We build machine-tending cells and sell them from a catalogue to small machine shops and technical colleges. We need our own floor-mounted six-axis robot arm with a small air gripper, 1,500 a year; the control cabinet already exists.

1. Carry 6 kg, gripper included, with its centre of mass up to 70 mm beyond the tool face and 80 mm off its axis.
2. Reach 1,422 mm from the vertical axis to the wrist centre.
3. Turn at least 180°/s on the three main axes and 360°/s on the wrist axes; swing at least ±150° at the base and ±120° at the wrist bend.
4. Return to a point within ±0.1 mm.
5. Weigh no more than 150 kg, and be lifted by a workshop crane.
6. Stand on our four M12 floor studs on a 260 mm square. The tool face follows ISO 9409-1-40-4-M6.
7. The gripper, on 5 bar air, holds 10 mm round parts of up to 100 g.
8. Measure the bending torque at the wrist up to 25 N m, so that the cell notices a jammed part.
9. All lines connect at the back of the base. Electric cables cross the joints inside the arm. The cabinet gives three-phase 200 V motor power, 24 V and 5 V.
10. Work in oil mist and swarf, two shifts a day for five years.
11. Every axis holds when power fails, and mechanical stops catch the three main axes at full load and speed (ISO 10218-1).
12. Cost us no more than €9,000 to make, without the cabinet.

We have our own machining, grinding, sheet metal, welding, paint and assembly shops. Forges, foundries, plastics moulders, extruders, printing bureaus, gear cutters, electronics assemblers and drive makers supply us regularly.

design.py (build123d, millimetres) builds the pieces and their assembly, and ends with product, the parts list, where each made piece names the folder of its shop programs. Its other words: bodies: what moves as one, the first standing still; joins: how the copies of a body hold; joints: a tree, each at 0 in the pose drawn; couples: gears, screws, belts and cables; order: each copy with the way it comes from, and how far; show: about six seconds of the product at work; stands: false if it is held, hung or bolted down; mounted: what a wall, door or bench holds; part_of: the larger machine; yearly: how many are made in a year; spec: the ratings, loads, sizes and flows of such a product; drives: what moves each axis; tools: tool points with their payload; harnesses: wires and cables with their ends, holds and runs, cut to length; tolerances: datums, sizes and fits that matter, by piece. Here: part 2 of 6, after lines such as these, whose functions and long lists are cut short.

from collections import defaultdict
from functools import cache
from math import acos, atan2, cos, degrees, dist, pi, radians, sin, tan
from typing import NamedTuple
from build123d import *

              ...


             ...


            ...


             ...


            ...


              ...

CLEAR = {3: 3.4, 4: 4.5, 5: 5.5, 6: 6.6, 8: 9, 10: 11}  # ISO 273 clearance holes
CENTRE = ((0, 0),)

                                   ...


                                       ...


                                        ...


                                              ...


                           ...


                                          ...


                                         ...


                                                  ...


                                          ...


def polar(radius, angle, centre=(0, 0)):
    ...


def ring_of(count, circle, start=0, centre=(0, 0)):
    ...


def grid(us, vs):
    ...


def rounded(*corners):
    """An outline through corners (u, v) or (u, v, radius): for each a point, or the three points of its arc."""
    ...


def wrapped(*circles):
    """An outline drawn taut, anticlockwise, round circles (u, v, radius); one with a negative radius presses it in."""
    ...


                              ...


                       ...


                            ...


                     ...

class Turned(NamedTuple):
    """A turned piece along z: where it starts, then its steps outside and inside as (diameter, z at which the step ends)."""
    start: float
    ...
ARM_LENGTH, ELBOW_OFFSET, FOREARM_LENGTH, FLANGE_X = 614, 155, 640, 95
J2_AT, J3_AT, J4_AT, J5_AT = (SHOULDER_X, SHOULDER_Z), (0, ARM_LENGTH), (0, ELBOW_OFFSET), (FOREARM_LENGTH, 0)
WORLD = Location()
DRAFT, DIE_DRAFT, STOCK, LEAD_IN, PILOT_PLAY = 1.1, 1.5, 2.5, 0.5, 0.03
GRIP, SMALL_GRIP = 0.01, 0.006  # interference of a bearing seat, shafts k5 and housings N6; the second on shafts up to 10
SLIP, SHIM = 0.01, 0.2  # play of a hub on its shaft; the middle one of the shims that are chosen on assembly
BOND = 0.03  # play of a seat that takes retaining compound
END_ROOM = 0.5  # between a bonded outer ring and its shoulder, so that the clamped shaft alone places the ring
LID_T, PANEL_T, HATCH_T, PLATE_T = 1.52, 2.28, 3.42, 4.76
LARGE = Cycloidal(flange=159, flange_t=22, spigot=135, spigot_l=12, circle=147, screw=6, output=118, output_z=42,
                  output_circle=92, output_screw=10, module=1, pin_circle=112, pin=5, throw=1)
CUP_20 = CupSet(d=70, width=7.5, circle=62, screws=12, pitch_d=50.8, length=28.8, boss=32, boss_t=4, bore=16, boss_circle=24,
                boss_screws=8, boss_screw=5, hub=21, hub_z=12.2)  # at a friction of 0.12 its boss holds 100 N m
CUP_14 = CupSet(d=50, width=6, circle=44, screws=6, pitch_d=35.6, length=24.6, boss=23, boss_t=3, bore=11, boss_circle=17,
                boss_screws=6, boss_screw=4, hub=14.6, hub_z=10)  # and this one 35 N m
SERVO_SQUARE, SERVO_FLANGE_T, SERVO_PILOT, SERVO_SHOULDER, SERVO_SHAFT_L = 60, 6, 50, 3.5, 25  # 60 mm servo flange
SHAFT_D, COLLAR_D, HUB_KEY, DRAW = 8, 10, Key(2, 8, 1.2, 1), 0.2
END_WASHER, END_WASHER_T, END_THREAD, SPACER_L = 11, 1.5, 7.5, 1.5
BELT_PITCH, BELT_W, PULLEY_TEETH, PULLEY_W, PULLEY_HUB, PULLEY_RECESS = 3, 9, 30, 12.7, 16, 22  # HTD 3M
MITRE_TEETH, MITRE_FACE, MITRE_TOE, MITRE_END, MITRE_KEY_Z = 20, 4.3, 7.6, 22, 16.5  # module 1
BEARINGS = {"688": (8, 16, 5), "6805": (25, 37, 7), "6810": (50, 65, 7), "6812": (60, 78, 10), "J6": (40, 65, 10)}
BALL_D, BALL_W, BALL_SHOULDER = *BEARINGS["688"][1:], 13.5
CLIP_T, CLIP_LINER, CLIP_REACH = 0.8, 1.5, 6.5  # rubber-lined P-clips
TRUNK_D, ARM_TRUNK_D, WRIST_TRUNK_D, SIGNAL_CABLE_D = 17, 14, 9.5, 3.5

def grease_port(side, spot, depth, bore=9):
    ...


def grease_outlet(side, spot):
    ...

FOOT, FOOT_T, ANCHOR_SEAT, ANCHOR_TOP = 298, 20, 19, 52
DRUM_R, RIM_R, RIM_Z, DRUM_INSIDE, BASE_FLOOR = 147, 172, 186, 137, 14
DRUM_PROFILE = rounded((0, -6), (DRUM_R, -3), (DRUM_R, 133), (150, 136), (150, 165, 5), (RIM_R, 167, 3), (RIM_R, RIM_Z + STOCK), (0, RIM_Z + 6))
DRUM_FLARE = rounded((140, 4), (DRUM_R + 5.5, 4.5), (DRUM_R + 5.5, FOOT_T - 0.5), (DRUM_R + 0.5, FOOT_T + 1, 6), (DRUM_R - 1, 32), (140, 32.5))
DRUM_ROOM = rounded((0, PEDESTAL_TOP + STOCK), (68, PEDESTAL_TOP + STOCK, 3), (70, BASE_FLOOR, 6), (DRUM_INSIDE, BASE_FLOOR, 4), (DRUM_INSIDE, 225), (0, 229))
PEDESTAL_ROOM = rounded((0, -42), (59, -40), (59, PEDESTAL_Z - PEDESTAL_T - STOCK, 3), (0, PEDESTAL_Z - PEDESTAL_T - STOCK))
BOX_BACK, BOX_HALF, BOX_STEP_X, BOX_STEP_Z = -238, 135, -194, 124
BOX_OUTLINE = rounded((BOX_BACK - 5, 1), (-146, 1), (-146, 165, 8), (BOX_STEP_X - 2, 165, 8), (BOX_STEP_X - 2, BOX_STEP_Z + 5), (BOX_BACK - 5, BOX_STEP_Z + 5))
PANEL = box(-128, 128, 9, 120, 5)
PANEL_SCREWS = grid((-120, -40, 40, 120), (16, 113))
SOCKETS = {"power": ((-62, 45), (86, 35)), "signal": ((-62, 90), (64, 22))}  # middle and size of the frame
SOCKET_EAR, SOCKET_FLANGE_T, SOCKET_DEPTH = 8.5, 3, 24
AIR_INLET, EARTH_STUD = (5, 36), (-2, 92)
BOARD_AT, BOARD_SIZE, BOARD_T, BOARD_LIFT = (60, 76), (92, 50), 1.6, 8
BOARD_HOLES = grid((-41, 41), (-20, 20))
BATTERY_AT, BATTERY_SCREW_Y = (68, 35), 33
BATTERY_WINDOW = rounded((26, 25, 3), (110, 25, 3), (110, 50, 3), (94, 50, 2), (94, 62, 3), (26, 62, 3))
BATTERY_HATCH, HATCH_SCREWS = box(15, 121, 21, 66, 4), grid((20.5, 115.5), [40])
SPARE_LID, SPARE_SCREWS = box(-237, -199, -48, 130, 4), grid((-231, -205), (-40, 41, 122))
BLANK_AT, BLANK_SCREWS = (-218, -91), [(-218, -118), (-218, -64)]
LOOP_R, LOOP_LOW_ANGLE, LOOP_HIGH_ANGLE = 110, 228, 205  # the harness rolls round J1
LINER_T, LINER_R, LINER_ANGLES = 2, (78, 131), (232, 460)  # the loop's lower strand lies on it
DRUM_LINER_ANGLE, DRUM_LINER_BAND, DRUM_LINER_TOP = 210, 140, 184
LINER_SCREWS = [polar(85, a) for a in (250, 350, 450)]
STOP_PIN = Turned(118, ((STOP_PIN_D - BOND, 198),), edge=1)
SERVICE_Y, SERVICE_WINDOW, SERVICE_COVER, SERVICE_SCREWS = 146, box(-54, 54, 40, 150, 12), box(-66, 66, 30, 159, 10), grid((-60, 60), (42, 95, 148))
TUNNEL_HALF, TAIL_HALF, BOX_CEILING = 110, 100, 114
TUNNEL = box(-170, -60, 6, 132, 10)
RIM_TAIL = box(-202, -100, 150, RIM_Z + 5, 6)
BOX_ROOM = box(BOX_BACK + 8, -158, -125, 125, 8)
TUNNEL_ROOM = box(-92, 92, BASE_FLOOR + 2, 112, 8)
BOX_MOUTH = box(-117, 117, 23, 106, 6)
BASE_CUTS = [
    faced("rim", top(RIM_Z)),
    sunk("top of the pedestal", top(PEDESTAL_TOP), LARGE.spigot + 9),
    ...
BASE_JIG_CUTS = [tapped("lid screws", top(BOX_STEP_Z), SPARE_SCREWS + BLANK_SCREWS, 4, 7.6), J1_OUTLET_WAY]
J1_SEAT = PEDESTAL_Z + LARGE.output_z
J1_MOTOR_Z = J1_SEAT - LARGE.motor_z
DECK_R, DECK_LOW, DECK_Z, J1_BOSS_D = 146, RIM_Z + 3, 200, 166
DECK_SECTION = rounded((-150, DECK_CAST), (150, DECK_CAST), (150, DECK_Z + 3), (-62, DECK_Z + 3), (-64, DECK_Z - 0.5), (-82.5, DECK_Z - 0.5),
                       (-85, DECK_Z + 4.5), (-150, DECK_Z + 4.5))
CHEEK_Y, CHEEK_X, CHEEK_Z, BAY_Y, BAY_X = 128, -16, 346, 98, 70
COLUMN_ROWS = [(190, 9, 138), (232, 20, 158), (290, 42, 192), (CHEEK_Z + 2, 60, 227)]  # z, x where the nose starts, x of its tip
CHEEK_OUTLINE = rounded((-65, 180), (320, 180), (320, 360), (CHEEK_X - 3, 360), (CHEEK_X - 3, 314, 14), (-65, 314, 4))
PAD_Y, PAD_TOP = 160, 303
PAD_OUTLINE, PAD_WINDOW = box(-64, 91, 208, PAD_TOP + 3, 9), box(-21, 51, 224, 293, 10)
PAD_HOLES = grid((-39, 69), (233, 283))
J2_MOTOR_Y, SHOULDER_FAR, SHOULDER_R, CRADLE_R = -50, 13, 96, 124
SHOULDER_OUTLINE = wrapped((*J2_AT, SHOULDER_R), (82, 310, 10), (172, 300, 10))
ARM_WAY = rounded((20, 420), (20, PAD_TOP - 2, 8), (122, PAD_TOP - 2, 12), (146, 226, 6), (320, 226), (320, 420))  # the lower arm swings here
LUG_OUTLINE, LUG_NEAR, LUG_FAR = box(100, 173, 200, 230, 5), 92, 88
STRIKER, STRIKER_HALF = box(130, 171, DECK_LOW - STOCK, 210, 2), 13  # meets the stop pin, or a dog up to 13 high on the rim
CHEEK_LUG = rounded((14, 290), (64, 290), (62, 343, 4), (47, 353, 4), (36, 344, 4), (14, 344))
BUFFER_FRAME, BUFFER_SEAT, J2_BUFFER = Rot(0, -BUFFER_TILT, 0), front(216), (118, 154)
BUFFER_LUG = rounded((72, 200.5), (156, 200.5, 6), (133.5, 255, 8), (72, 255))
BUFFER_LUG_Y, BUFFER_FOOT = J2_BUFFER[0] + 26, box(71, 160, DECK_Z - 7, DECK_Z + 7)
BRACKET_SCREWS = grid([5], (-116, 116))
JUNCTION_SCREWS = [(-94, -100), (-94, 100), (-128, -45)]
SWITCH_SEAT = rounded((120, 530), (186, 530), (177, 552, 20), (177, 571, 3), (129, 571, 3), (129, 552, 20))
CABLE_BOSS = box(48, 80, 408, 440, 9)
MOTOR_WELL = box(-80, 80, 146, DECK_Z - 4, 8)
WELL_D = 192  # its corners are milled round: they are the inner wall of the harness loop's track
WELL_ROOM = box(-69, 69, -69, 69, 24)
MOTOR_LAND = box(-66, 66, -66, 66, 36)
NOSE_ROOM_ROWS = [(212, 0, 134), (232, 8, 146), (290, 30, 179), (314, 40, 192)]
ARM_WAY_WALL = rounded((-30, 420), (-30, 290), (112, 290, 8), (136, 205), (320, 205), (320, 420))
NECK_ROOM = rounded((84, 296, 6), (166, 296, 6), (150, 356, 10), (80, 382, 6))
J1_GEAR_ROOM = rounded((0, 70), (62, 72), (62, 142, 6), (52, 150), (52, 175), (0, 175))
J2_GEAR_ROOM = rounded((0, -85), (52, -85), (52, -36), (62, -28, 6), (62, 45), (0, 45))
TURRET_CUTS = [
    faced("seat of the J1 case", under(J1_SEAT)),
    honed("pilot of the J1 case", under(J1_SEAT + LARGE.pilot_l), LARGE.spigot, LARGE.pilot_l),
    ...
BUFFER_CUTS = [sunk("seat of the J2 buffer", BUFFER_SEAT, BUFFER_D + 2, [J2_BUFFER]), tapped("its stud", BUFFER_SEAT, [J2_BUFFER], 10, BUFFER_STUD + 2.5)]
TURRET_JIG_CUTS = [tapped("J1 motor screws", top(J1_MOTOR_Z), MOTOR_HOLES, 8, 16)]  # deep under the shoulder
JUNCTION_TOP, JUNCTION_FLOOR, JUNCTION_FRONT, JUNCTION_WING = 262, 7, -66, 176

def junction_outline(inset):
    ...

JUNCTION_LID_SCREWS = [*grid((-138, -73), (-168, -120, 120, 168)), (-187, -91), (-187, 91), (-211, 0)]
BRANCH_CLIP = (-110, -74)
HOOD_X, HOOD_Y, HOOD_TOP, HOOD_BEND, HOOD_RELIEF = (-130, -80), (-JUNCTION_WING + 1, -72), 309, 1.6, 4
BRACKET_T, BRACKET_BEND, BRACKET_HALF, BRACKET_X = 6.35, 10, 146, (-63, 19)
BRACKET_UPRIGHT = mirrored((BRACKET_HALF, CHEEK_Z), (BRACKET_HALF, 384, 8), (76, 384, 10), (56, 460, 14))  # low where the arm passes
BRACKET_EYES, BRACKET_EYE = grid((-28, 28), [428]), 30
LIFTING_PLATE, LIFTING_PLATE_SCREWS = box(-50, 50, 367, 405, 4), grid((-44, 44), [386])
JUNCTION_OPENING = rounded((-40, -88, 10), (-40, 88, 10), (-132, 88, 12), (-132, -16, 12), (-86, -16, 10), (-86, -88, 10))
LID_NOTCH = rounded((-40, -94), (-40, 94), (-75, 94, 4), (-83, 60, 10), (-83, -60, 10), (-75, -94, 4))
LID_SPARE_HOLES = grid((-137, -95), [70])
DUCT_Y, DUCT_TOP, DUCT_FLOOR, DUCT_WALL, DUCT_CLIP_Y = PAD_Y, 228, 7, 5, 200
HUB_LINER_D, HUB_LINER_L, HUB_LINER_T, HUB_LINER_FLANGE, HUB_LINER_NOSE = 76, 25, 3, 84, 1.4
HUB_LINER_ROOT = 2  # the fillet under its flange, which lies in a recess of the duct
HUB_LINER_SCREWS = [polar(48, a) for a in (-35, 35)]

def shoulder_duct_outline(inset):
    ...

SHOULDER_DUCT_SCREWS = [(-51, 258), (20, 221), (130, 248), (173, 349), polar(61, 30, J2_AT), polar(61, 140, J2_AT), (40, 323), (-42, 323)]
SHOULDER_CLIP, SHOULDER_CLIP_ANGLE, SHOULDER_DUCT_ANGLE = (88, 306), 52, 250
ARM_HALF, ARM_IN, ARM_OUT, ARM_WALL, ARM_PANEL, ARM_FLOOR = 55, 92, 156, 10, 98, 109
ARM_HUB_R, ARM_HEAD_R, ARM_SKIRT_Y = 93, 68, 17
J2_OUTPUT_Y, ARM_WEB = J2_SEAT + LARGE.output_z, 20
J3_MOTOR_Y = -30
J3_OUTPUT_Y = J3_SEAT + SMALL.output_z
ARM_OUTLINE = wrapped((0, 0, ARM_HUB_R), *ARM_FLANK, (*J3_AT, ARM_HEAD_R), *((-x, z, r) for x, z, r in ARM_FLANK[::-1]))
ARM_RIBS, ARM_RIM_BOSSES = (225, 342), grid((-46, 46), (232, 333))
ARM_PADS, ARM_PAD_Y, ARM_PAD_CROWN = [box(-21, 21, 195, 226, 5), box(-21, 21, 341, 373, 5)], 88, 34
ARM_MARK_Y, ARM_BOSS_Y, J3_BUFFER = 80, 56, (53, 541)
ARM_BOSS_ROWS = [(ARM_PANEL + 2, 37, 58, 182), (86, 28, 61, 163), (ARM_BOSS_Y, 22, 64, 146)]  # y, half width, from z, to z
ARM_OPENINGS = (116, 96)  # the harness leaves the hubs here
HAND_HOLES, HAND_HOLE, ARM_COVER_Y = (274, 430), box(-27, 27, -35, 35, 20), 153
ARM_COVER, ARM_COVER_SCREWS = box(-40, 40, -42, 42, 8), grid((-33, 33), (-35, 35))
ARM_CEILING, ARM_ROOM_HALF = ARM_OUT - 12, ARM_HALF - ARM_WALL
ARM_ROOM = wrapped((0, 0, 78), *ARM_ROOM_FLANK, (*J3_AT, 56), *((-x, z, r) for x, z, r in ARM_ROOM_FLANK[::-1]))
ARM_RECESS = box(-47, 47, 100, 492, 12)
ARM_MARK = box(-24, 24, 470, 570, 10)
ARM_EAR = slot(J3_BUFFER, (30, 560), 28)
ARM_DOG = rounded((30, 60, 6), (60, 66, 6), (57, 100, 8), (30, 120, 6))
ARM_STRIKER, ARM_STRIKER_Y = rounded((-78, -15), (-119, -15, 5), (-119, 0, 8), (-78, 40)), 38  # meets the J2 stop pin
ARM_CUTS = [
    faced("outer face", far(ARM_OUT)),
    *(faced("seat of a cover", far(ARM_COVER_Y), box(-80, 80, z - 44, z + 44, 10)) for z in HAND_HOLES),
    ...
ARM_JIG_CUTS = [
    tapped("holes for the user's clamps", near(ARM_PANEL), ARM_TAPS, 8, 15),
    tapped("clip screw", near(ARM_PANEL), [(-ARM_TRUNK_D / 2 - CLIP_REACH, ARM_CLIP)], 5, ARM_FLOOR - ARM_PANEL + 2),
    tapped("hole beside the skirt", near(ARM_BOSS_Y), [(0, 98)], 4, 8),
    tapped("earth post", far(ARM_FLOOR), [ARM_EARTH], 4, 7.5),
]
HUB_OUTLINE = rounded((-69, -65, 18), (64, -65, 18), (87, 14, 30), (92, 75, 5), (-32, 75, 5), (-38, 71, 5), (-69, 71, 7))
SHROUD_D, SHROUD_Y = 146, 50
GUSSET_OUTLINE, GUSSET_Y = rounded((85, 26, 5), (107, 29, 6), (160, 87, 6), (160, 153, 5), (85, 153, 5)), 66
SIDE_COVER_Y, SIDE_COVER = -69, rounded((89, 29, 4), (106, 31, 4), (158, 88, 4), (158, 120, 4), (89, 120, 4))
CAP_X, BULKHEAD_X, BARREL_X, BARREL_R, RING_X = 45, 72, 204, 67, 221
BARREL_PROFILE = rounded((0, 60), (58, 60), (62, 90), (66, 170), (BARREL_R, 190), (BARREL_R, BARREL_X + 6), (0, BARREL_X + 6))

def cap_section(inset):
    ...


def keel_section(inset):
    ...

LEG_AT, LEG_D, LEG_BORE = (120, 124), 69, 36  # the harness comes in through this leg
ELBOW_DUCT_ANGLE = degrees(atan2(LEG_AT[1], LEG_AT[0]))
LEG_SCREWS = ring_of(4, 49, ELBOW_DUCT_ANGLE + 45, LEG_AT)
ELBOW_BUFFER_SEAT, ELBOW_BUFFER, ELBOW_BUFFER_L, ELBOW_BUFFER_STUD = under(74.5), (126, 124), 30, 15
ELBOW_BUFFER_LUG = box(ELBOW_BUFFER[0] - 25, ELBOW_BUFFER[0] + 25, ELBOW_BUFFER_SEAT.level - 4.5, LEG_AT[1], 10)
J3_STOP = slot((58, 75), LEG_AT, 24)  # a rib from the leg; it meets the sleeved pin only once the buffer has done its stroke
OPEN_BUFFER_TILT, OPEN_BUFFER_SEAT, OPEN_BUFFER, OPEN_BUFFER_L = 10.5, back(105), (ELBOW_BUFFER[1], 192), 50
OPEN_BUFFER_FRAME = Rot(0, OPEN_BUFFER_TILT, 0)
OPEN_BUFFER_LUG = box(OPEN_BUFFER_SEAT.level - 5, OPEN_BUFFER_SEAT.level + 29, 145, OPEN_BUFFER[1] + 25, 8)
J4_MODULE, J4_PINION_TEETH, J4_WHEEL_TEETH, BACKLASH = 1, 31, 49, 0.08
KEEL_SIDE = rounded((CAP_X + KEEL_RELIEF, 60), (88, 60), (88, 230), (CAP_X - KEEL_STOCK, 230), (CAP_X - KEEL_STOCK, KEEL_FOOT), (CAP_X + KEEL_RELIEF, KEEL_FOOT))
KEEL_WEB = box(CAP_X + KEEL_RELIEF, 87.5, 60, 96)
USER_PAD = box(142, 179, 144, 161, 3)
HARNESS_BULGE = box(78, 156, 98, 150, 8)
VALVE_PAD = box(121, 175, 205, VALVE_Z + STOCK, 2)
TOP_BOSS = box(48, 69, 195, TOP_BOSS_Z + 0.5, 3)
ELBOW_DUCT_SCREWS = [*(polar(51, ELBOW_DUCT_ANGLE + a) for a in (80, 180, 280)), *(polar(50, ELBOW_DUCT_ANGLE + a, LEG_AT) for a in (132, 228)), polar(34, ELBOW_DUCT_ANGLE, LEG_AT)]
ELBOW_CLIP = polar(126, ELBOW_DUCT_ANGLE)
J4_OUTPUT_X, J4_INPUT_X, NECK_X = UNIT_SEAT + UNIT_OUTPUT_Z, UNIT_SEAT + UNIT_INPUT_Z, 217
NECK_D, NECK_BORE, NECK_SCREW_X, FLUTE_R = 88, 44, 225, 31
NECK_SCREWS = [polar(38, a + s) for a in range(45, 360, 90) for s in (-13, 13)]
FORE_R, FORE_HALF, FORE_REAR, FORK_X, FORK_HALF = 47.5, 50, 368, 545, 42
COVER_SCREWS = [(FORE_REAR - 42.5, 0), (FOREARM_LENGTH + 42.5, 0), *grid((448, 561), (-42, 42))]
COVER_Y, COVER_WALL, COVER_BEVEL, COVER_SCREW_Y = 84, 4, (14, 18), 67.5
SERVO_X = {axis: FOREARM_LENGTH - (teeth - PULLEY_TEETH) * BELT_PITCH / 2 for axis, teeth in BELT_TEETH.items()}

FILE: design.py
MOTOR_PLATE_T, MOTOR_PLATE, MOTOR_PLATE_SLOTS = 6.35, box(-32, 32, -41.5, 41.5, 5), grid((-16, 16), (-35.5, 35.5))
BELT_TAKE_UP = 3.5  # each way
SLOT_SCREW_L, SLOT_WASHER = 16, (9, 0.8)  # captive washers bridge the slots
CLIP_WEB_X, CLIP_WEB_Y, CLIP_WEB_T = 339, 24, 8
FORE_CLIP_SCREW, FORE_EARTH = (CLIP_WEB_X, -WRIST_TRUNK_D / 2 - CLIP_REACH), (540, 24)
SENSOR_CLIP_SCREW = (564, -SIGNAL_CABLE_D / 2 - CLIP_REACH)
SENSOR_D, SENSOR_T, SENSOR_RIM, SENSOR_HOLES = 74, 8, 62, ring_of(16, 68, 11.25)
SENSOR_SEAT_D, SENSOR_PILOT_L = SENSOR_D + 3, 2.1
RETAINER_SCREWS = ring_of(4, 74, 45)
TRUNNION_SEAT = 62
FLUTE = rounded((-12, FLUTE_R, 5), (12, FLUTE_R, 5), (32, FLUTE_R + 18), (-32, FLUTE_R + 18))
FORE_ROOM = rounded((330, -38.5, 36), (FORK_X - 8, -38.5, 6), (FORK_X - 8, 38.5, 6), (330, 38.5, 36))


def plate_screws(axis):
    return [(SERVO_X[axis] + x, z) for x, z in MOTOR_PLATE_SLOTS]


def round_j5(spots):
    return [(FOREARM_LENGTH + x, z) for x, z in spots]


FOREARM_CUTS = [
    faced("near cover face", near(-FORE_HALF)),
    tapped("cover and motor plate screws", near(-FORE_HALF), COVER_SCREWS + plate_screws("J5"), 4, 10),
    tapped("sensor screws", near(-FORE_HALF), round_j5(SENSOR_HOLES), 3, 12),
    tapped("clip screw", near(-FORE_HALF), [SENSOR_CLIP_SCREW], 5, 12.5),
    tapped("earth post", near(-FORE_HALF), [FORE_EARTH], 4, 7.5),
    sunk("way for the near trunnion", near(-FORK_HALF + 4), TRUNNION_SEAT - 0.5, [J5_AT]),
    lead_in("lead-in", near(-FORE_HALF), TRUNNION_SEAT, [J5_AT]),
    faced("far cover face", far(FORE_HALF)),
    tapped("cover and motor plate screws", far(FORE_HALF), COVER_SCREWS + plate_screws("J6"), 4, 10),
    tapped("retainer screws", far(FORE_HALF), round_j5(RETAINER_SCREWS), 3, 12),
    tapped("clip screw", far(CLIP_WEB_Y + CLIP_WEB_T), [FORE_CLIP_SCREW], 5, CLIP_WEB_T + 2),
    bored("seat of the far bearing", far(FORK_HALF - 4), BEARINGS["6810"][1] - GRIP, [J5_AT]),
    lead_in("lead-in", far(FORE_HALF), BEARINGS["6810"][1], [J5_AT]),
    line_bored("seat of the near trunnion", far(-FORE_HALF - 1), TRUNNION_SEAT, [J5_AT], FORE_HALF - FORK_HALF + 5),
    *(faced("inside of the fork", side, box(FORK_X, 720, -FORK_HALF, FORK_HALF, 12)) for side in (top(-1), under(1))),
    faced("flange", back(NECK_X)),
    bored("pilot", back(NECK_X + 4), 50),
    lead_in("lead-in", back(NECK_X), 50),
    drilled("flange screws", back(NECK_X), NECK_SCREWS, CLEAR[5], 13),
]
FLUTE_CUTS = [faced("seat of the flange screws", side, box(NECK_SCREW_X, NECK_SCREW_X + 14, -17, 17, 3.5))
              for side in (top(FLUTE_R + 1), under(-FLUTE_R - 1), far(FLUTE_R + 1), near(-FLUTE_R - 1))]  # with the forearm rolled by 45 degrees
COVER_CUTS = [
    faced("joint face", near(FORE_HALF)),
    sunk("room for the sensor", near(FORE_HALF + 16), SENSOR_SEAT_D + 1, [J5_AT]),
    drilled("screw holes", near(FORE_HALF), COVER_SCREWS, CLEAR[4], 19),
    sunk("seats of the screws", far(COVER_SCREW_Y), 8.5, COVER_SCREWS),
]

# ---------------------------------------------------------------- sizes: wrist and gripper

WRIST_R, WRIST_HALF, NOSE_X, NOSE_END, CAP_FRONT = 44, 41, 46.5, 79, 86
NOSE_SECTION = rounded(*mirrored((0, -42, 70), (40, -29, 7), (40, 29, 7), (0, 42, 70)))
NOSE_SCREWS = grid((-32, 32), (-22, 22))
J5_SPLINE_Y, J6_SPLINE_X, SLEEVE_X, SLEEVE_D, FAR_SPIGOT = 20, 43.5, 36, 23, 26
SLEEVE_SCREWS, FAR_TRUNNION_SCREWS = ring_of(4, 29.5), ring_of(6, 36)
J6_BEARING_X, J6_SEAL, J5_SEAL, CROSS_SEAL = 70, (50, 58, 4), (COLLAR_D, 14, 3), (COLLAR_D, 17, 3)
J5_HUB_Y, SENSOR_Y = J5_SPLINE_Y + CUP_20.length, FORE_HALF + 2
SENSOR_END = SENSOR_Y + SENSOR_T
J5_BALLS, CROSS_BALLS, J6_BALLS = (J5_SPLINE_Y - SPACER_L - BALL_W, SENSOR_END + 0.4), (MITRE_END, 51), (MITRE_END, 34)  # where each shaft's two bearings start
PULLEY_END = FORE_HALF + SERVO_SHAFT_L + DRAW
PULLEY_Y, PULLEY_SEAT = PULLEY_END - PULLEY_W, J5_BALLS[1] + BALL_W + SPACER_L
# Pilots centre the sensor in the near trunnion, and the J5 flexspline on the sensor. Trunnion and bearing cap touch only its rim, so belt pull passes its gauges by
# Only the outer ring of its bearing turns, and is tight. The trunnion is a greased g5 fit in the inner ring, and slides in by hand, so no press force crosses the balls;
# the shim at the far bearing keeps that ring against its shoulder. Two jacking threads lift it off its sealant, and free the wrist
NEAR_TRUNNION = Turned(31, ((60 - SLIP, WRIST_HALF), (TRUNNION_SEAT - PILOT_PLAY, FORE_HALF), (SENSOR_SEAT_D, SENSOR_Y + SENSOR_PILOT_L)),
                       ((53, SENSOR_Y - 0.4), (SENSOR_RIM, SENSOR_Y), (SENSOR_D, SENSOR_Y + SENSOR_PILOT_L)), 0.2)
J5_HUB = Turned(J5_HUB_Y - 3, ((CUP_20.bore - SLIP, J5_HUB_Y), (CUP_20.boss, SENSOR_Y), (CUP_20.bore - SLIP, SENSOR_Y + J5_SEAL[2])),
                ((11, SENSOR_Y), (J5_SEAL[1], SENSOR_Y + J5_SEAL[2])), 0.2)
J5_CAP_Y = SENSOR_END + 2
J5_CAP = Turned(SENSOR_END - SENSOR_PILOT_L, ((SENSOR_SEAT_D, J5_CAP_Y), (20.5, PULLEY_SEAT - 0.5)),
                ((SENSOR_D, SENSOR_END), (SENSOR_RIM, J5_BALLS[1]), (BALL_D - GRIP, J5_BALLS[1] + BALL_W), (BALL_SHOULDER, PULLEY_SEAT - 0.5)), 0.2)
# Of each small bearing at most one ring is tight. Any other slips home: an outer ring is bonded, an inner ring is clamped by the end screw
CROSS_SEAL_Y = CROSS_BALLS[1] + BALL_W + 0.5
FAR_TRUNNION = Turned(MITRE_END, ((FAR_SPIGOT - PILOT_PLAY, WRIST_HALF), (54, 43 - SHIM), (50 + GRIP, 51), (24, CROSS_SEAL_Y + CROSS_SEAL[2])),
                      ((BALL_D - GRIP, MITRE_END + BALL_W), (BALL_SHOULDER, CROSS_BALLS[1] - END_ROOM), (BALL_D + BOND, CROSS_SEAL_Y), (CROSS_SEAL[1], CROSS_SEAL_Y + CROSS_SEAL[2])))
J6_SLEEVE = Turned(MITRE_END, ((SLEEVE_D - PILOT_PLAY, SLEEVE_X), (36, J6_BALLS[1] + BALL_W)),
                   ((BALL_D - GRIP, MITRE_END + BALL_W), (BALL_SHOULDER, J6_BALLS[1] - END_ROOM), (BALL_D + BOND, J6_BALLS[1] + BALL_W)))
HUB_SEAT, BEARING_SEAT = SHAFT_D - SLIP, SHAFT_D + SMALL_GRIP
J5_SHAFT = Turned(J5_BALLS[0] + DRAW, ((HUB_SEAT, J5_SPLINE_Y + CUP_20.hub_z), (COLLAR_D, J5_BALLS[1]), (HUB_SEAT, PULLEY_END - DRAW)))
CROSS_SHAFT = Turned(MITRE_TOE + DRAW, ((HUB_SEAT, CROSS_BALLS[1]), (BEARING_SEAT, CROSS_BALLS[1] + BALL_W), (COLLAR_D, PULLEY_SEAT), (HUB_SEAT, PULLEY_END - DRAW)))
J6_SHAFT = Turned(MITRE_TOE + DRAW, ((HUB_SEAT, J6_BALLS[1]), (BEARING_SEAT, J6_SLEEVE.end), (COLLAR_D, J6_SPLINE_X), (HUB_SEAT, J6_SPLINE_X + CUP_14.hub_z - DRAW)))
J5_KEY_Y, J6_KEY_X, PULLEY_KEY_Y = J5_SPLINE_Y + CUP_20.hub_z / 2, J6_SPLINE_X + CUP_14.hub_z / 2, PULLEY_END - HUB_KEY.length / 2
CLAMP_D, CLAMP_T = 47, J6_BEARING_X - J6_SPLINE_X - CUP_14.length
J6_BOSS_X = J6_SPLINE_X + CUP_14.length - CUP_14.boss_t  # the flexspline's screws bear here, and the flange's pilot ends short of them
CLAMP_CUTS = [drilled("flexspline screws", top(J6_BEARING_X), CUP_14.boss_holes, 4.2, 3)]
# Tool face: pilot 50 h7, recess 25 H7, four M6 and a 6 H7 dowel hole on a 40 circle (ISO 9409-1-40-4-M6)
TOOL_FLANGE = Turned(J6_BOSS_X + 0.5, ((CUP_14.bore - PILOT_PLAY, J6_BEARING_X), (40 + GRIP, J6_BEARING_X + 10 + SHIM), (50 - SLIP, FLANGE_X)))
TOOL_HOLES, TOOL_DOWEL, TOOL_RECESS = ring_of(4, 40), [polar(20, 45)], 25
# Grease goes in at the mitre gears, and leaves through the J5 or the J6 strain-wave set, whichever has its outlet open
WRIST_INLET, J5_OUTLET, J6_OUTLET = (back(3 - WRIST_R), (8, 0), 10), (back(2 - WRIST_R), (-26.5, 0)), (far(37), (60, 0))
J5_GREASE_WAYS, J6_GREASE_WAYS = grid([10], (-17, 17)), [polar(14.75, a) for a in (-45, 45)]
WRIST_ROOM = rounded((25, -28, 6), (25, 28, 6), (-35, 37, 31), (-35, -37, 31))

WRIST_CUTS = [
    faced("far face", far(WRIST_HALF)),
    bored("seat of the far trunnion", far(-12), FAR_SPIGOT),
    lead_in("lead-in", far(WRIST_HALF), FAR_SPIGOT),
    tapped("trunnion screws", far(WRIST_HALF), FAR_TRUNNION_SCREWS, 3, 8),
    faced("near face", near(-WRIST_HALF)),
    bored("seat of the near bearing", near(-NEAR_TRUNNION.start), BEARINGS["6812"][1] - GRIP),
    lead_in("lead-in", near(-WRIST_HALF), BEARINGS["6812"][1]),
    bored("seat of the J5 circular spline", near(-J5_SPLINE_Y), CUP_20.d),
    sunk("room for the wave generator", near(-J5_SPLINE_Y + 1), 54),
    bored("seat of the pilot bearing", near(END_ROOM - J5_BALLS[0]), BALL_D + BOND),
    lead_in("lead-in", near(-J5_SPLINE_Y + 1), BALL_D),
    sunk("room for the end washer", near(-11), 13),
    drilled("grease ways to J5", near(-J5_SPLINE_Y + 1), J5_GREASE_WAYS, 6, 10),
    tapped("J5 spline screws", near(-J5_SPLINE_Y), CUP_20.holes, 3, 7.3),
    faced("seat of the nose", front(NOSE_X)),
    bored("seat of the J6 circular spline", front(J6_SPLINE_X), CUP_14.d),
    sunk("room for the sleeve's flange", front(SLEEVE_X), 37),
    bored("seat of the sleeve", front(5), SLEEVE_D),
    tapped("sleeve screws", front(SLEEVE_X), SLEEVE_SCREWS, 3, 8),
    drilled("grease ways to J6", front(SLEEVE_X), J6_GREASE_WAYS, 4, 12),
    tapped("J6 spline screws", front(J6_SPLINE_X), CUP_14.holes, 3, 6.8),
    tapped("nose screws", front(NOSE_X), NOSE_SCREWS, 4, 10.6),
    *grease_port(*WRIST_INLET),
    *grease_outlet(*J5_OUTLET),
]
NOSE_CUTS = [
    faced("rear face", back(NOSE_X)),
    faced("front face", front(NOSE_END)),
    bored("seat of the crossed roller bearing", front(J6_BEARING_X), BEARINGS["J6"][1] - GRIP),
    lead_in("lead-in", front(NOSE_END), BEARINGS["J6"][1]),
    sunk("room for the flexspline", front(NOSE_X + 3), 58),
    bored("pilot on the circular spline", front(NOSE_X - 1), CUP_14.d),
    drilled("screw holes", front(NOSE_END), NOSE_SCREWS, CLEAR[4], NOSE_END - NOSE_X + 0.5),
    *grease_outlet(*J6_OUTLET),
]
NOSE_SCREW_X = CAP_FRONT - 4
NOSE_CAP_CUTS = [
    faced("rear face", back(NOSE_END)),
    bored("pilot on the bearing", back(J6_BEARING_X + 10 + SHIM), BEARINGS["J6"][1]),
    faced("front face", front(CAP_FRONT)),
    bored("seat of the seal", front(CAP_FRONT - J6_SEAL[2]), J6_SEAL[1]),
    sunk("way for the flange", front(NOSE_END), 55),
    sunk("seats of the screws", front(NOSE_SCREW_X), 8, NOSE_SCREWS),
    drilled("screw holes", front(NOSE_SCREW_X), NOSE_SCREWS, CLEAR[4], 3.5),
]
ADAPTER_SIZE, GRIPPER_X, GRIPPER_SCREWS = (56, 40), 106, grid([0], (-7, 7))
ADAPTER_SCREWS, ADAPTER_SPIGOT, ADAPTER_DOWEL, ADAPTER_PIN = grid((-20, 20), [0]), 4, polar(20, 135), (6, 14)
ADAPTER_D = 58  # over its corners, which pass the root of the fork at the ends of J5
ADAPTER_CUTS = [
    faced("gripper face", front(GRIPPER_X)),
    spigot("corners", front(FLANGE_X - 0.5), ADAPTER_D),
    sunk("seats of the flange screws", front(FLANGE_X + 4.5), 11, ADAPTER_SCREWS),
    drilled("flange screws", front(FLANGE_X + 4.5), ADAPTER_SCREWS, CLEAR[6], 6),
    faced("end of the spigot", back(FLANGE_X - ADAPTER_SPIGOT)),
    spigot("spigot", back(FLANGE_X), TOOL_RECESS - PILOT_PLAY),
    reamed("dowel hole", back(FLANGE_X), [ADAPTER_DOWEL], ADAPTER_PIN[0], GRIPPER_X - FLANGE_X + 0.5),
    sunk("seats of the gripper screws", back(GRIPPER_X - 6), 8, GRIPPER_SCREWS),
    drilled("gripper screws", back(GRIPPER_X - 6), GRIPPER_SCREWS, CLEAR[4], 6.5),
]
GRIPPER_STEP, GRIPPER_END, JAW_PIVOT, JAW_OPEN, JAW_STROKE = 160, 205, (192, 5.5), 12, 14
JAW_HOLES, JAW_T, FINGER_T = grid((20, 27), [0]), 6, 4.76
NOTCH_X, NOTCH_W, NOTCH_DEPTH = 45, 10, 2  # a vee that keeps round work from being squeezed out
FINGER = rounded((15.5, -4, 1), (NOTCH_X - NOTCH_W / 2, -4), (NOTCH_X, NOTCH_DEPTH - 4, 0.5), (NOTCH_X + NOTCH_W / 2, -4), (52, -4, 1), (52, 3, 2.5), (32, 4), (15.5, 4, 1))
GRIPPER_PORTS = [(176, 0), (188, 0)]
HOSE_TIE_X, HOSES_AT, TIE_W, TIE_T = 439, (30, FORE_R + 4.5), 4.8, 1.2


# ---------------------------------------------------------------- features

def sketch(outline, plane=Plane.XY):
    edges = []
    for corner, following in zip(outline, outline[1:] + outline[:1]):
        if len(corner) == 3:
            edges.append(Edge.make_three_point_arc(*corner))
        if dist(corner[-1], following[0]) > 1e-6:
            edges.append(Edge.make_line(corner[-1], following[0]))
    if len(edges) == 2:
        edges = [Edge.make_circle(edges[0].radius, Plane(edges[0].arc_center, x_dir=polar(1, 10), z_dir=(0, 0, 1)))]
    return plane * Face(Wire(edges))


def pad(side, outline, height, edge=0, draft=DRAFT):
    """An outline raised from a side, with draft, and rounded at its top."""
    face = sketch(outline, side.plane)
    with BuildPart() as raised:
        extrude(face if face.normal_at().dot(side.normal) > 0 else -face, amount=height, taper=draft)
        if edge:
            fillet(raised.faces().sort_by(Axis((0, 0, 0), side.normal))[-1].edges(), edge)
    return raised.part


def prism(side, outline, height, edge=0):
    return pad(side, outline, height, edge, draft=0)


def across(outline, to_near, to_far, edge=0):
    """An outline in x and z, drawn both ways from the parting at y = 0."""
    with BuildPart() as both:
        add(pad(near(0), outline, to_near, edge))
        add(pad(far(0), outline, to_far, edge))
    return both.part


def with_draft(solid, outline):
    """What lies of a solid within an outline in x and z that is drawn from the parting, so that its flat faces leave the sand."""
    reach = solid.bounding_box().size.Y / 2 + 2
    return solid & across(outline, reach, reach)


def room(side, outline, height, edge):
    """A cored hollow, rounded at both ends."""
    with BuildPart() as hollow:
        add(prism(side, outline, height))
        ends = hollow.faces().sort_by(Axis((0, 0, 0), side.normal))
        fillet(ends[0].edges() + ends[-1].edges(), edge)
    return hollow.part


def spun(profile, place=WORLD):
    """A profile in radius and z, revolved about z."""
    with BuildPart() as body:
        revolve(sketch(profile, Plane.XZ), axis=Axis.Z)
    return place * body.part


def tube(outer, inner, z0, z1):
    return spun(box(inner / 2, outer / 2, z0, z1))


def rods(side, spots, d, height):
    return [side.at(*spot) * Solid.make_cylinder(d / 2, height) for spot in spots]


def turned(piece):
    bore = piece.contour(inner=True) or [(0, piece.start), (0, piece.end)]
    return spun(rounded(*piece.contour(), *bore[::-1]))


def drill_size(cut):
    """Diameter and depth of the drill that goes first."""
    if cut.kind == "tap":
        return round(cut.d - cut.pitch + 0.01, 1), cut.depth + 2 * cut.pitch
    return (round(cut.d - (0.5 if cut.d > 13 else 0.2), 1), cut.depth + 1) if cut.kind == "ream" else (cut.d, cut.depth)


def cutter(cut, reach=400):
    """The solids that a machined feature takes away."""
    if cut.kind in ("face", "pocket", "shoulder"):
        return [prism(cut.side, cut.outline or box(-900, 900, -900, 900), reach)]
    if cut.kind == "undercut":
        return [prism(cut.side.lifted(-cut.depth), cut.outline, cut.depth)]
    if cut.kind in ("recess", "bore", "hone", "line_bore"):
        return rods(cut.side, cut.spots, cut.d, cut.depth or reach)
    r = cut.d / 2
    if cut.kind == "spigot":
        shape = tube(reach, cut.d, 0, reach)
    elif cut.kind == "chamfer":
        shape = spun(rounded((0, 0), (r + cut.depth, 0), (r - cut.depth, -2 * cut.depth), (0, -2 * cut.depth)))
    else:
        d, depth = drill_size(cut)
        pilot = [(d / 2, -cut.depth), (d / 2, -depth)] if cut.kind != "drill" else []
        shape = spun(rounded((0, 3), (r, 3), (r, -cut.depth), *pilot, (0, -depth - d / 2 * tan(radians(20)))))
    return [cut.side.at(*spot) * shape for spot in cut.spots]


def machine(cuts, place=WORLD):
    """Cuts the features out of the part that is being built."""
    for kinds in (("face",), ("pocket", "shoulder", "undercut", "spigot"), ("recess", "bore", "hone", "line_bore", "chamfer"), ("drill", "ream", "tap")):
        if solids := [place * solid for cut in cuts if cut.kind in kinds for solid in cutter(cut)]:
            add(solids, mode=Mode.SUBTRACT)


def blend(builder, radius):
    """Fillets the seam that the last feature left."""
    fillet(builder.edges(Select.NEW), radius)


def tooth_flank(module, teeth, backlash):
    """Three points (radius, angle from the tooth's middle) of an involute flank, from its foot to its tip."""
    pitch = module * teeth / 2
    base, low, tip = pitch * cos(radians(20)), pitch - 1.25 * module, pitch + module
    involute = lambda r: tan(acos(base / r)) - acos(base / r)
    half = (pi * module / 2 - backlash) / (2 * pitch) + involute(pitch)
    foot = max(base, low)
    return [(r, degrees(half - involute(r))) for r in (foot, (foot + tip) / 2, tip)]


def gear_outline(module, teeth, start=0):
    flank, root, out = tooth_flank(module, teeth, BACKLASH), module * (teeth / 2 - 1.25), []
    for k in range(teeth):
        middle = start + 360 * k / teeth
        feet = [[(polar(root, middle + s * flank[0][1]),)] if flank[0][0] > root else [] for s in (-1, 1)]
        out += [*feet[0], tuple(polar(r, middle - a) for r, a in flank), tuple(polar(r, middle + a) for r, a in flank[::-1]), *feet[1]]
    return tuple(out)


def keyway(z0, z1, bore=SHAFT_D, key=HUB_KEY):
    return prism(top(z0), box(0, bore / 2 + key.way, -key.width / 2, key.width / 2), z1 - z0)


def finished(blank, cuts):
    with BuildPart() as piece:
        add(blank)
        machine(cuts)
    return piece.part

def sheet(side, outline, thickness, holes=(), windows=()):
    """A laser-cut blank lying on a side, with holes [(places, diameter)] and windows."""
    with BuildPart() as blank:
        with BuildSketch(side.plane):
            add(sketch(outline))
            for spots, d in holes:
                with Locations(*spots):
                    Circle(d / 2, mode=Mode.SUBTRACT)
            for window in windows:
                add(sketch(window), mode=Mode.SUBTRACT)
        extrude(amount=thickness, dir=side.normal)
    return blank.part


# ---------------------------------------------------------------- base

@cache
def base_body():
    with BuildPart() as foot:
        add(across(box(-FOOT / 2 - 3, FOOT / 2 + 3, -5.5, FOOT_T + 3), FOOT / 2, FOOT / 2))
        fillet([e for e in foot.edges() if abs(e.center().Y) > FOOT / 2 - 1 and e.length < 2 * FOOT_T], 14)
        fillet([e for e in foot.edges() if e.center().Z > FOOT_T - 1 and abs(e.center().Y) > 1], 3)
    with BuildPart() as body:
        add(spun(DRUM_PROFILE))
        add(across(TUNNEL, TUNNEL_HALF, TUNNEL_HALF, 6))
        blend(body, 8)
        add(spun(DRUM_FLARE) & across(box(-FOOT, FOOT, -9, 40), FOOT / 2 - 0.3, FOOT / 2 - 0.3))
        add(across(RIM_TAIL, TAIL_HALF, TAIL_HALF, 3))
        add(across(BOX_OUTLINE, BOX_HALF, BOX_HALF, 4))  # connector box
        add(pad(far(100), box(-68, 68, 28, 161, 11), SERVICE_Y + STOCK - 100))  # pad of the service cover
        add(foot.part)
    return body.part


@cache
def base_rooms():
    with BuildPart() as hollow:
        add(spun(DRUM_ROOM))
        add(room(top(BASE_FLOOR + 1), BOX_ROOM, BOX_CEILING - BASE_FLOOR - 1, 5))
        add(prism(back(-90), TUNNEL_ROOM, 100))
        add(prism(back(-220), BOX_MOUTH, 55))
        add(prism(far(100), SERVICE_WINDOW, 85))
    return [hollow.part, spun(PEDESTAL_ROOM)]


def make_base():
    with BuildPart() as base:
        add(base_body())
        add(base_rooms(), mode=Mode.SUBTRACT)
        machine(BASE_CUTS + BASE_JIG_CUTS)
    return base.part


def socket_holes(size, centre=(0, 0)):
    return [(centre[0] + s * (size[0] / 2 + SOCKET_EAR), centre[1] + t * (size[1] / 2 - 1.5)) for s, t in grid((-1, 1), (-1, 1))]


PANEL_FACE = back(BOX_BACK - PLATE_T)
SOCKET_SCREWS = [spot for centre, size in SOCKETS.values() for spot in socket_holes(size, centre)]
BOARD_SCREWS = [(BOARD_AT[0] + y, BOARD_AT[1] + z) for y, z in BOARD_HOLES]
BATTERY_SCREWS = [(BATTERY_AT[0] + s * BATTERY_SCREW_Y, BATTERY_AT[1]) for s in (-1, 1)]
PANEL_CUTS = [
    tapped("board screws", PANEL_FACE, BOARD_SCREWS, 3, 6.5),
    tapped("earth post, socket and hatch screws", PANEL_FACE, [EARTH_STUD, *SOCKET_SCREWS, *HATCH_SCREWS], 4, 6.5),
]
HATCH_CUTS = [tapped("battery screws", PANEL_FACE.lifted(HATCH_T), BATTERY_SCREWS, 3, 5)]


def connector_plate_blank():
    windows = [BATTERY_WINDOW, *(box(y - w / 2 - 0.5, y + w / 2 + 0.5, z - h / 2 - 0.5, z + h / 2 + 0.5, 2) for (y, z), (w, h) in SOCKETS.values())]
    return sheet(back(BOX_BACK), PANEL, PLATE_T, [([AIR_INLET], 12.5), (PANEL_SCREWS, 4.8)], windows)


def make_connector_plate():
    return finished(connector_plate_blank(), PANEL_CUTS)


def battery_hatch_blank():
    return sheet(PANEL_FACE, BATTERY_HATCH, HATCH_T, [(HATCH_SCREWS, CLEAR[4])])


def make_battery_hatch():
    """The battery comes out on it, still plugged in, and bares both battery sockets."""
    return finished(battery_hatch_blank(), HATCH_CUTS)


def make_service_cover():
    return sheet(far(SERVICE_Y), SERVICE_COVER, LID_T, [(SERVICE_SCREWS, CLEAR[4])])


def make_loop_liner():
    angles = LINER_ANGLES[0], sum(LINER_ANGLES) / 2, LINER_ANGLES[1]
    inner, outer = (tuple(polar(r, a) for a in angles) for r in LINER_R)
    return sheet(top(BASE_FLOOR), (outer, inner[::-1]), LINER_T, [(LINER_SCREWS, CLEAR[4])])


def make_drum_liner():
    with BuildPart() as liner:
        add(tube(2 * (LINER_R[1] + LINER_T), 2 * LINER_R[1], BASE_FLOOR, DRUM_LINER_TOP))
        revolve(sketch(box(LOOP_R, DRUM_R, 0, DRUM_LINER_BAND), Plane.XZ), axis=-Axis.Z, revolution_arc=360 - DRUM_LINER_ANGLE, mode=Mode.SUBTRACT)
    return liner.part


def make_stop_pin():
    return turned(STOP_PIN)


def make_spare_lid():
    return sheet(top(BOX_STEP_Z), SPARE_LID, LID_T, [(SPARE_SCREWS, CLEAR[4])])


def make_blanking_plate():
    outline = wrapped((*BLANK_SCREWS[0], 7), (*BLANK_AT, 18), (*BLANK_SCREWS[1], 7), (*BLANK_AT, 18))
    return sheet(top(BOX_STEP_Z), outline, PANEL_T, [(BLANK_SCREWS, CLEAR[4])])


# ---------------------------------------------------------------- turret

def column(rows, half, rear):
    """The turret's column: flat cheeks that run into a round nose, which leans out under the shoulder."""
    sections = []
    for z, start, tip in rows:
        nose = Edge.make_ellipse(tip - start, half, Plane((start, 0, z)), start_angle=-90, end_angle=90)
        tail = Wire.make_polygon([(start, half, z), (rear, half, z), (rear, -half, z), (start, -half, z)], close=False)
        sections.append(Face(Wire([nose, *tail.edges()])))
    with BuildPart() as body:
        loft(sections)
    return body.part


@cache
def turret_body():
    with BuildPart() as body:
        add(column(COLUMN_ROWS, CHEEK_Y, -80))
        add(across(PAD_OUTLINE, PAD_Y + STOCK, PAD_Y + STOCK))
        blend(body, 5)
        add(across(CHEEK_OUTLINE, PAD_Y + 5, PAD_Y + 5), mode=Mode.INTERSECT)
        add(pad(far(-CHEEK_Y - 5), disc(2 * CRADLE_R + 3, J2_AT), CHEEK_Y + 5 + J2_MOTOR_Y - 1), mode=Mode.SUBTRACT)  # cradle under the motor
        add(pad(near(PAD_Y + 5), ARM_WAY, PAD_Y + 6 - SHOULDER_FAR), mode=Mode.SUBTRACT)
        add(across(SHOULDER_OUTLINE, STOCK - J2_MOTOR_Y, SHOULDER_FAR, 5))
        add(across(SWITCH_SEAT, 2, SHOULDER_FAR - 1))
        add(across(CABLE_BOSS, 46, 8, 4))
        blend(body, 2)
        add(across(LUG_OUTLINE, LUG_NEAR, LUG_FAR, 2))
        blend(body, 3)
        add([pad(far(0), BUFFER_LUG, BUFFER_LUG_Y, 2), pad(far(BAY_Y - 2), CHEEK_LUG, CHEEK_Y - BAY_Y + 1, 2), across(STRIKER, STRIKER_HALF, STRIKER_HALF)])
        add(with_draft(prism(top(DECK_LOW - 5), disc(2 * DECK_R), 30), DECK_SECTION))
        add(pad(far(0), BUFFER_FOOT, DECK_R) & prism(top(DECK_LOW), disc(2 * DECK_R - 1), 30))
        add(with_draft(prism(top(J1_SEAT - 10), disc(J1_BOSS_D), 95), box(-100, 100, J1_SEAT - 4, DECK_Z)))
        add(across(MOTOR_WELL, 79, 79, 5) & prism(top(J1_SEAT), disc(WELL_D + 2 * STOCK), 100))
    return body.part


@cache
def turret_rooms():
    with BuildPart() as nose:
        add(column(NOSE_ROOM_ROWS, CHEEK_Y - 14, -10))
        add(prism(far(2), ARM_WAY_WALL, 140), mode=Mode.SUBTRACT)
        add(prism(top(200), box(40, 260, -BAY_Y + 6, BAY_Y - 6), 130), mode=Mode.INTERSECT)
    with BuildPart() as bay:
        add(room(top(DECK_Z + 5), box(-100, BAY_X, -BAY_Y, BAY_Y, 12), 170, 4))
        add(prism(top(J1_MOTOR_Z - 2), WELL_ROOM, 50))
        add(prism(top(J1_MOTOR_Z - 3), MOTOR_LAND, 3 + STOCK), mode=Mode.SUBTRACT)
        add(nose.part)
        add(room(far(J2_MOTOR_Y + 12), NECK_ROOM, 37, 4))
        add(prism(far(-PAD_Y - 30), PAD_WINDOW, 2 * PAD_Y + 60))
        add(spun(J1_GEAR_ROOM))
    return [bay.part, spun(J2_GEAR_ROOM, far(0).at(*J2_AT))]


def make_turret():
    with BuildPart() as turret:
        add(turret_body())
        add(turret_rooms(), mode=Mode.SUBTRACT)
        machine(TURRET_CUTS + TURRET_JIG_CUTS)
        machine(BUFFER_CUTS, BUFFER_FRAME)
    return turret.part


def tray(rim, outline, depth, floor, screws, posts=(), wall=DUCT_WALL):
    """An open casting that hangs from its rim, with stock on rim and sole and a boss for each screw of its lid."""
    parting = rim.lifted(STOCK)._replace(sign=-rim.sign)
    with BuildPart() as hollow:
        add(pad(parting, outline(wall), depth + STOCK - floor, 2, DIE_DRAFT))
        add([pad(rim.lifted(-depth), disc(15, spot), depth + 2 * STOCK, draft=DIE_DRAFT) for spot in screws], mode=Mode.SUBTRACT)
    with BuildPart() as casting:
        add(pad(parting, outline(0), depth + 2 * STOCK, draft=DIE_DRAFT))
        add(hollow.solids().sort_by(SortBy.VOLUME)[-1], mode=Mode.SUBTRACT)
        for post in posts:
            add(post)
            blend(casting, 3)
    return casting.part


def clip_screw(spot, heading, d):
    """Where the screw of a P-clip stands, to the right of a bundle that runs toward heading."""
    return polar(d / 2 + CLIP_REACH, heading - 90, spot)


JUNCTION_CUTS = [
    faced("sole", under(DECK_Z)),
    drilled("screw holes", under(DECK_Z), JUNCTION_SCREWS, CLEAR[6], JUNCTION_FLOOR + 1),
    tapped("clip screw", under(DECK_Z), [clip_screw(BRANCH_CLIP, 0, WRIST_TRUNK_D)], 5, JUNCTION_FLOOR + 2),
    faced("rim", top(JUNCTION_TOP)),
    faced("opening to the deck and the motor", top(DECK_Z - 1), JUNCTION_OPENING),
    tapped("lid screws", top(JUNCTION_TOP), JUNCTION_LID_SCREWS, 5, 11),
]


def junction_box_casting():
    return tray(top(JUNCTION_TOP), junction_outline, JUNCTION_TOP - DECK_Z, JUNCTION_FLOOR, JUNCTION_LID_SCREWS)


def make_junction_box():
    return finished(junction_box_casting(), JUNCTION_CUTS)


def make_junction_lid():
    windows = [LID_NOTCH, box(HOOD_X[0] + 6, HOOD_X[1] - 6, HOOD_Y[0] + 14, HOOD_Y[1] - 14, 8)]
    return sheet(top(JUNCTION_TOP), junction_outline(0), LID_T, [(JUNCTION_LID_SCREWS, CLEAR[5]), (LID_SPARE_HOLES, 4)], windows)


def make_cable_hood():
    (x0, x1), (y0, y1), foot = HOOD_X, HOOD_Y, JUNCTION_TOP + LID_T
    bend, inner = HOOD_BEND + LID_T, HOOD_TOP - LID_T
    arch = rounded((y0, foot), (y0, HOOD_TOP, bend), (y1, HOOD_TOP, bend), (y1, foot), (y1 - LID_T, foot),
                   (y1 - LID_T, inner, HOOD_BEND), (y0 + LID_T, inner, HOOD_BEND), (y0 + LID_T, foot))
    flap = rounded((x0, foot), (x0, HOOD_TOP, bend), (x0 + 6, HOOD_TOP), (x0 + 6, inner), (x0 + LID_T, inner, HOOD_BEND), (x0 + LID_T, foot))
    with BuildPart() as hood:
        add(prism(front(x0 + HOOD_RELIEF), arch, x1 - x0 - HOOD_RELIEF))
        add(prism(far(y0 + HOOD_RELIEF), flap, y1 - y0 - 2 * HOOD_RELIEF))
    return hood.part


BRACKET_CUTS = [tapped("plate screws", back(BRACKET_X[0]), LIFTING_PLATE_SCREWS, 4, BRACKET_T + 2)]


def make_transport_bracket():
    (x0, x1), z, t = BRACKET_X, CHEEK_Z, BRACKET_T
    section = rounded((x1, z), (x1, z + t), (x0 + t, z + t, BRACKET_BEND), (x0 + t, z + 130), (x0, z + 130), (x0, z, BRACKET_BEND + t))
    with BuildPart() as bracket:
        add(prism(far(-BRACKET_HALF), section, 2 * BRACKET_HALF))
        add(prism(front(x0), rounded(*BRACKET_UPRIGHT), x1 - x0), mode=Mode.INTERSECT)
        add(rods(front(x0), BRACKET_EYES, BRACKET_EYE, t), mode=Mode.SUBTRACT)
        add(rods(top(z), BRACKET_SCREWS, CLEAR[10], t), mode=Mode.SUBTRACT)
        machine(BRACKET_CUTS)
    return bracket.part


def make_lifting_plate():
    return sheet(back(BRACKET_X[0]), LIFTING_PLATE, LID_T, [(LIFTING_PLATE_SCREWS, CLEAR[4])])


def duct_cuts(hub, heading, screws, m, clip, clip_heading, lid_screws):
    screw = clip_screw(clip, clip_heading, ARM_TRUNK_D)
    return [
        faced("sole", near(DUCT_Y)),
        sunk("opening to the lower arm", near(DUCT_Y + DUCT_FLOOR + 1), HUB_LINER_D, [hub]),
        drilled("screw holes", near(DUCT_Y), screws, CLEAR[m], DUCT_FLOOR + 1),
        tapped("liner screws", near(DUCT_Y), [polar(v, heading + 90, polar(u, heading, hub)) for u, v in HUB_LINER_SCREWS], 4, DUCT_FLOOR + 2),
        faced("rim", far(DUCT_TOP)),
        sunk("recess for the liner's fillet", far(DUCT_Y + DUCT_FLOOR - HUB_LINER_ROOT), HUB_LINER_D + 2 * HUB_LINER_ROOT, [hub]),
        sunk("seat of the clip", far(DUCT_CLIP_Y), 38, [clip_screw(clip, clip_heading, 0)]),
        tapped("clip screw", far(DUCT_CLIP_Y), [screw], 5, 9),
        tapped("lid screws", far(DUCT_TOP), lid_screws, 4, 10),
    ]


def clip_post(clip, heading):
    return pad(far(DUCT_Y), slot(clip, clip_screw(clip, heading, ARM_TRUNK_D), 16), DUCT_CLIP_Y + STOCK - DUCT_Y, draft=DIE_DRAFT)


SHOULDER_DUCT_CUTS = [*duct_cuts(J2_AT, SHOULDER_DUCT_ANGLE, PAD_HOLES, 8, SHOULDER_CLIP, SHOULDER_CLIP_ANGLE, SHOULDER_DUCT_SCREWS),
                      faced("opening to the turret", near(DUCT_Y + DUCT_FLOOR + 1), box(-21, 51, 232, 293, 10))]
ELBOW_DUCT_CUTS = [*duct_cuts((0, 0), ELBOW_DUCT_ANGLE, LEG_SCREWS, 5, ELBOW_CLIP, ELBOW_DUCT_ANGLE, ELBOW_DUCT_SCREWS),
                   sunk("opening to the elbow", near(DUCT_Y + DUCT_FLOOR + 1), LEG_BORE, [LEG_AT])]


def make_hub_liner():
    r, t, lean = HUB_LINER_D / 2 - 0.15, HUB_LINER_T, HUB_LINER_L * tan(radians(DRAFT))
    flange = wrapped((0, 0, HUB_LINER_FLANGE / 2), *((*spot, 6) for spot in HUB_LINER_SCREWS))
    with BuildPart() as liner:
        add(spun(rounded((r + t, 0), (r + t, t), (r - t, t, HUB_LINER_ROOT + t), (r - t - lean, -HUB_LINER_L, HUB_LINER_NOSE),
                         (r - lean, -HUB_LINER_L, HUB_LINER_NOSE), (r, 0, HUB_LINER_ROOT))))
        add(sheet(top(0), flange, t, [(CENTRE, 2 * (r + t) - 1), (HUB_LINER_SCREWS, CLEAR[4])]))
    return liner.part


def shoulder_duct_casting():
    return tray(far(DUCT_TOP), shoulder_duct_outline, DUCT_TOP - DUCT_Y, DUCT_FLOOR, SHOULDER_DUCT_SCREWS, [clip_post(SHOULDER_CLIP, SHOULDER_CLIP_ANGLE)])


def make_shoulder_duct():
    return finished(shoulder_duct_casting(), SHOULDER_DUCT_CUTS)


def make_shoulder_duct_lid():
    return sheet(far(DUCT_TOP), shoulder_duct_outline(0), LID_T, [(SHOULDER_DUCT_SCREWS, CLEAR[4])])


# ---------------------------------------------------------------- lower arm

@cache
def lower_arm_body():
    parting = near(ARM_OUT + STOCK)
    down_to = lambda y: parting.level - y
    crown = prism(top(0), disc(2 * ARM_PAD_CROWN, (0, ARM_PAD_Y + ARM_PAD_CROWN)), ARM_LENGTH)
    with BuildPart() as panel:
        add(pad(far(ARM_IN - 1), ARM_RECESS, ARM_PANEL - ARM_IN + 1, draft=20))
        add([pad(near(ARM_PANEL + 1), box(-60, 60, z - 5, z + 5), 9, draft=15) for z in ARM_RIBS], mode=Mode.SUBTRACT)
        add([pad(near(ARM_PANEL + 1), disc(22, spot), 9, draft=20) for spot in ARM_RIM_BOSSES], mode=Mode.SUBTRACT)
    with BuildPart() as boss:
        loft([sketch(box(-half, half, z0, z1, half / 2), near(y).plane) for y, half, z0, z1 in ARM_BOSS_ROWS])
        fillet(boss.faces().sort_by(Axis.Y)[0].edges(), 4)
    with BuildPart() as body:
        add(pad(parting, ARM_OUTLINE, down_to(ARM_IN), 3))
        add(panel.part, mode=Mode.SUBTRACT)
        add([pad(near(ARM_PANEL + 1), outline, 12, draft=10) & crown for outline in ARM_PADS])
        add(pad(near(ARM_PANEL + 1), disc(2 * ARM_HUB_R - 5), ARM_PANEL + 1 - ARM_SKIRT_Y, 2))  # skirt over the J2 reducer
        add(pad(near(ARM_PANEL + 1), disc(116, J3_AT), ARM_PANEL + 4 + STOCK - J3_OUTPUT_Y))
        add(boss.part)
        add(pad(near(ARM_PANEL + 1), ARM_MARK, ARM_PANEL + 1 - ARM_MARK_Y, 3, draft=6))
        add(pad(parting, ARM_EAR, down_to(ARM_MARK_Y), 2))  # ear for the J3 buffer
        add(pad(parting, ARM_DOG, down_to(74), 3))  # dog for a limit switch
        add(pad(parting, ARM_STRIKER, down_to(ARM_STRIKER_Y), 2))
    return body.part


@cache
def lower_arm_rooms():
    with BuildPart() as hollow:
        add(room(far(ARM_FLOOR), ARM_ROOM, ARM_CEILING - ARM_FLOOR, 3))
        add(rods(far(ARM_PANEL), [J3_BUFFER], 32, ARM_OUT - ARM_PANEL), mode=Mode.SUBTRACT)  # boss round the buffer pin
        add(room(far(J2_OUTPUT_Y + ARM_WEB + STOCK), disc(150), 55, 6))
        add(prism(far(ARM_CEILING - 10), disc(ARM_OPENINGS[0]), 55))
        add(prism(far(J3_OUTPUT_Y + ARM_WEB + STOCK), disc(ARM_OPENINGS[1], J3_AT), 100.5))
        add([Pos(0, 0, z) * prism(far(ARM_CEILING - 10), HAND_HOLE, 55) for z in HAND_HOLES])
    return [hollow.part, prism(near(J2_OUTPUT_Y - 3 - STOCK), disc(LARGE.flange), 55, 3)]


def make_lower_arm():
    with BuildPart() as arm:
        add(lower_arm_body())
        add(lower_arm_rooms(), mode=Mode.SUBTRACT)
        machine(ARM_CUTS + ARM_JIG_CUTS)
    return arm.part


def make_arm_cover():
    return sheet(far(ARM_COVER_Y), ARM_COVER, LID_T, [(ARM_COVER_SCREWS, CLEAR[4])])


def make_thrust_ring(size):
    """It spreads the preload of the carrier screws, so that the casting under it bears 125 MPa"""
    return sheet(top(0), disc(size.output_circle + 2 * size.output_screw), PLATE_T,
                 [(CENTRE, size.output_circle - 3 * size.output_screw), (size.output_holes, CLEAR[size.output_screw])])


# ---------------------------------------------------------------- elbow

ALONG_J4 = front(0).at(*J4_AT)


@cache
def elbow_housing_body():
    with BuildPart() as body:
        add(with_draft(prism(front(CAP_X - 5), cap_section(0), 49, 9), box(CAP_X - 4, 88.5, 60, 230)))
        add(with_draft(prism(front(CAP_X - 5), keel_section(0), 49), KEEL_SIDE))
        add(across(KEEL_WEB, 31, 31))
        add(with_draft(spun(BARREL_PROFILE, ALONG_J4), box(0, BARREL_X + 3.5, 0, 300)))
        add(across(GUSSET_OUTLINE, GUSSET_Y, 56, 3))
        add(across(HUB_OUTLINE, STOCK - J3_MOTOR_Y, 32, 3))
        add(across(disc(SHROUD_D), 20, SHROUD_Y, 2))
        add(pad(near(-GUSSET_Y + 5), SIDE_COVER, 10))
        add(pad(near(-50), USER_PAD, 21))
        blend(body, 2)
        add(pad(far(0), HARNESS_BULGE, GUSSET_Y + 2, 4))
        add(pad(far(0), disc(LEG_D, LEG_AT), DUCT_Y + STOCK))
        add(across(VALVE_PAD, 26, 28))
        blend(body, 3)
        add(pad(far(0), J3_STOP, ARM_MARK_Y - 3, 2))
        add(pad(far(0), ELBOW_BUFFER_LUG, ELBOW_BUFFER[1] + 24, 3))
        add(OPEN_BUFFER_FRAME * pad(far(0), OPEN_BUFFER_LUG, OPEN_BUFFER[0] + 24, 3))
        add(across(TOP_BOSS, 34, 13, 2))
    return body.part
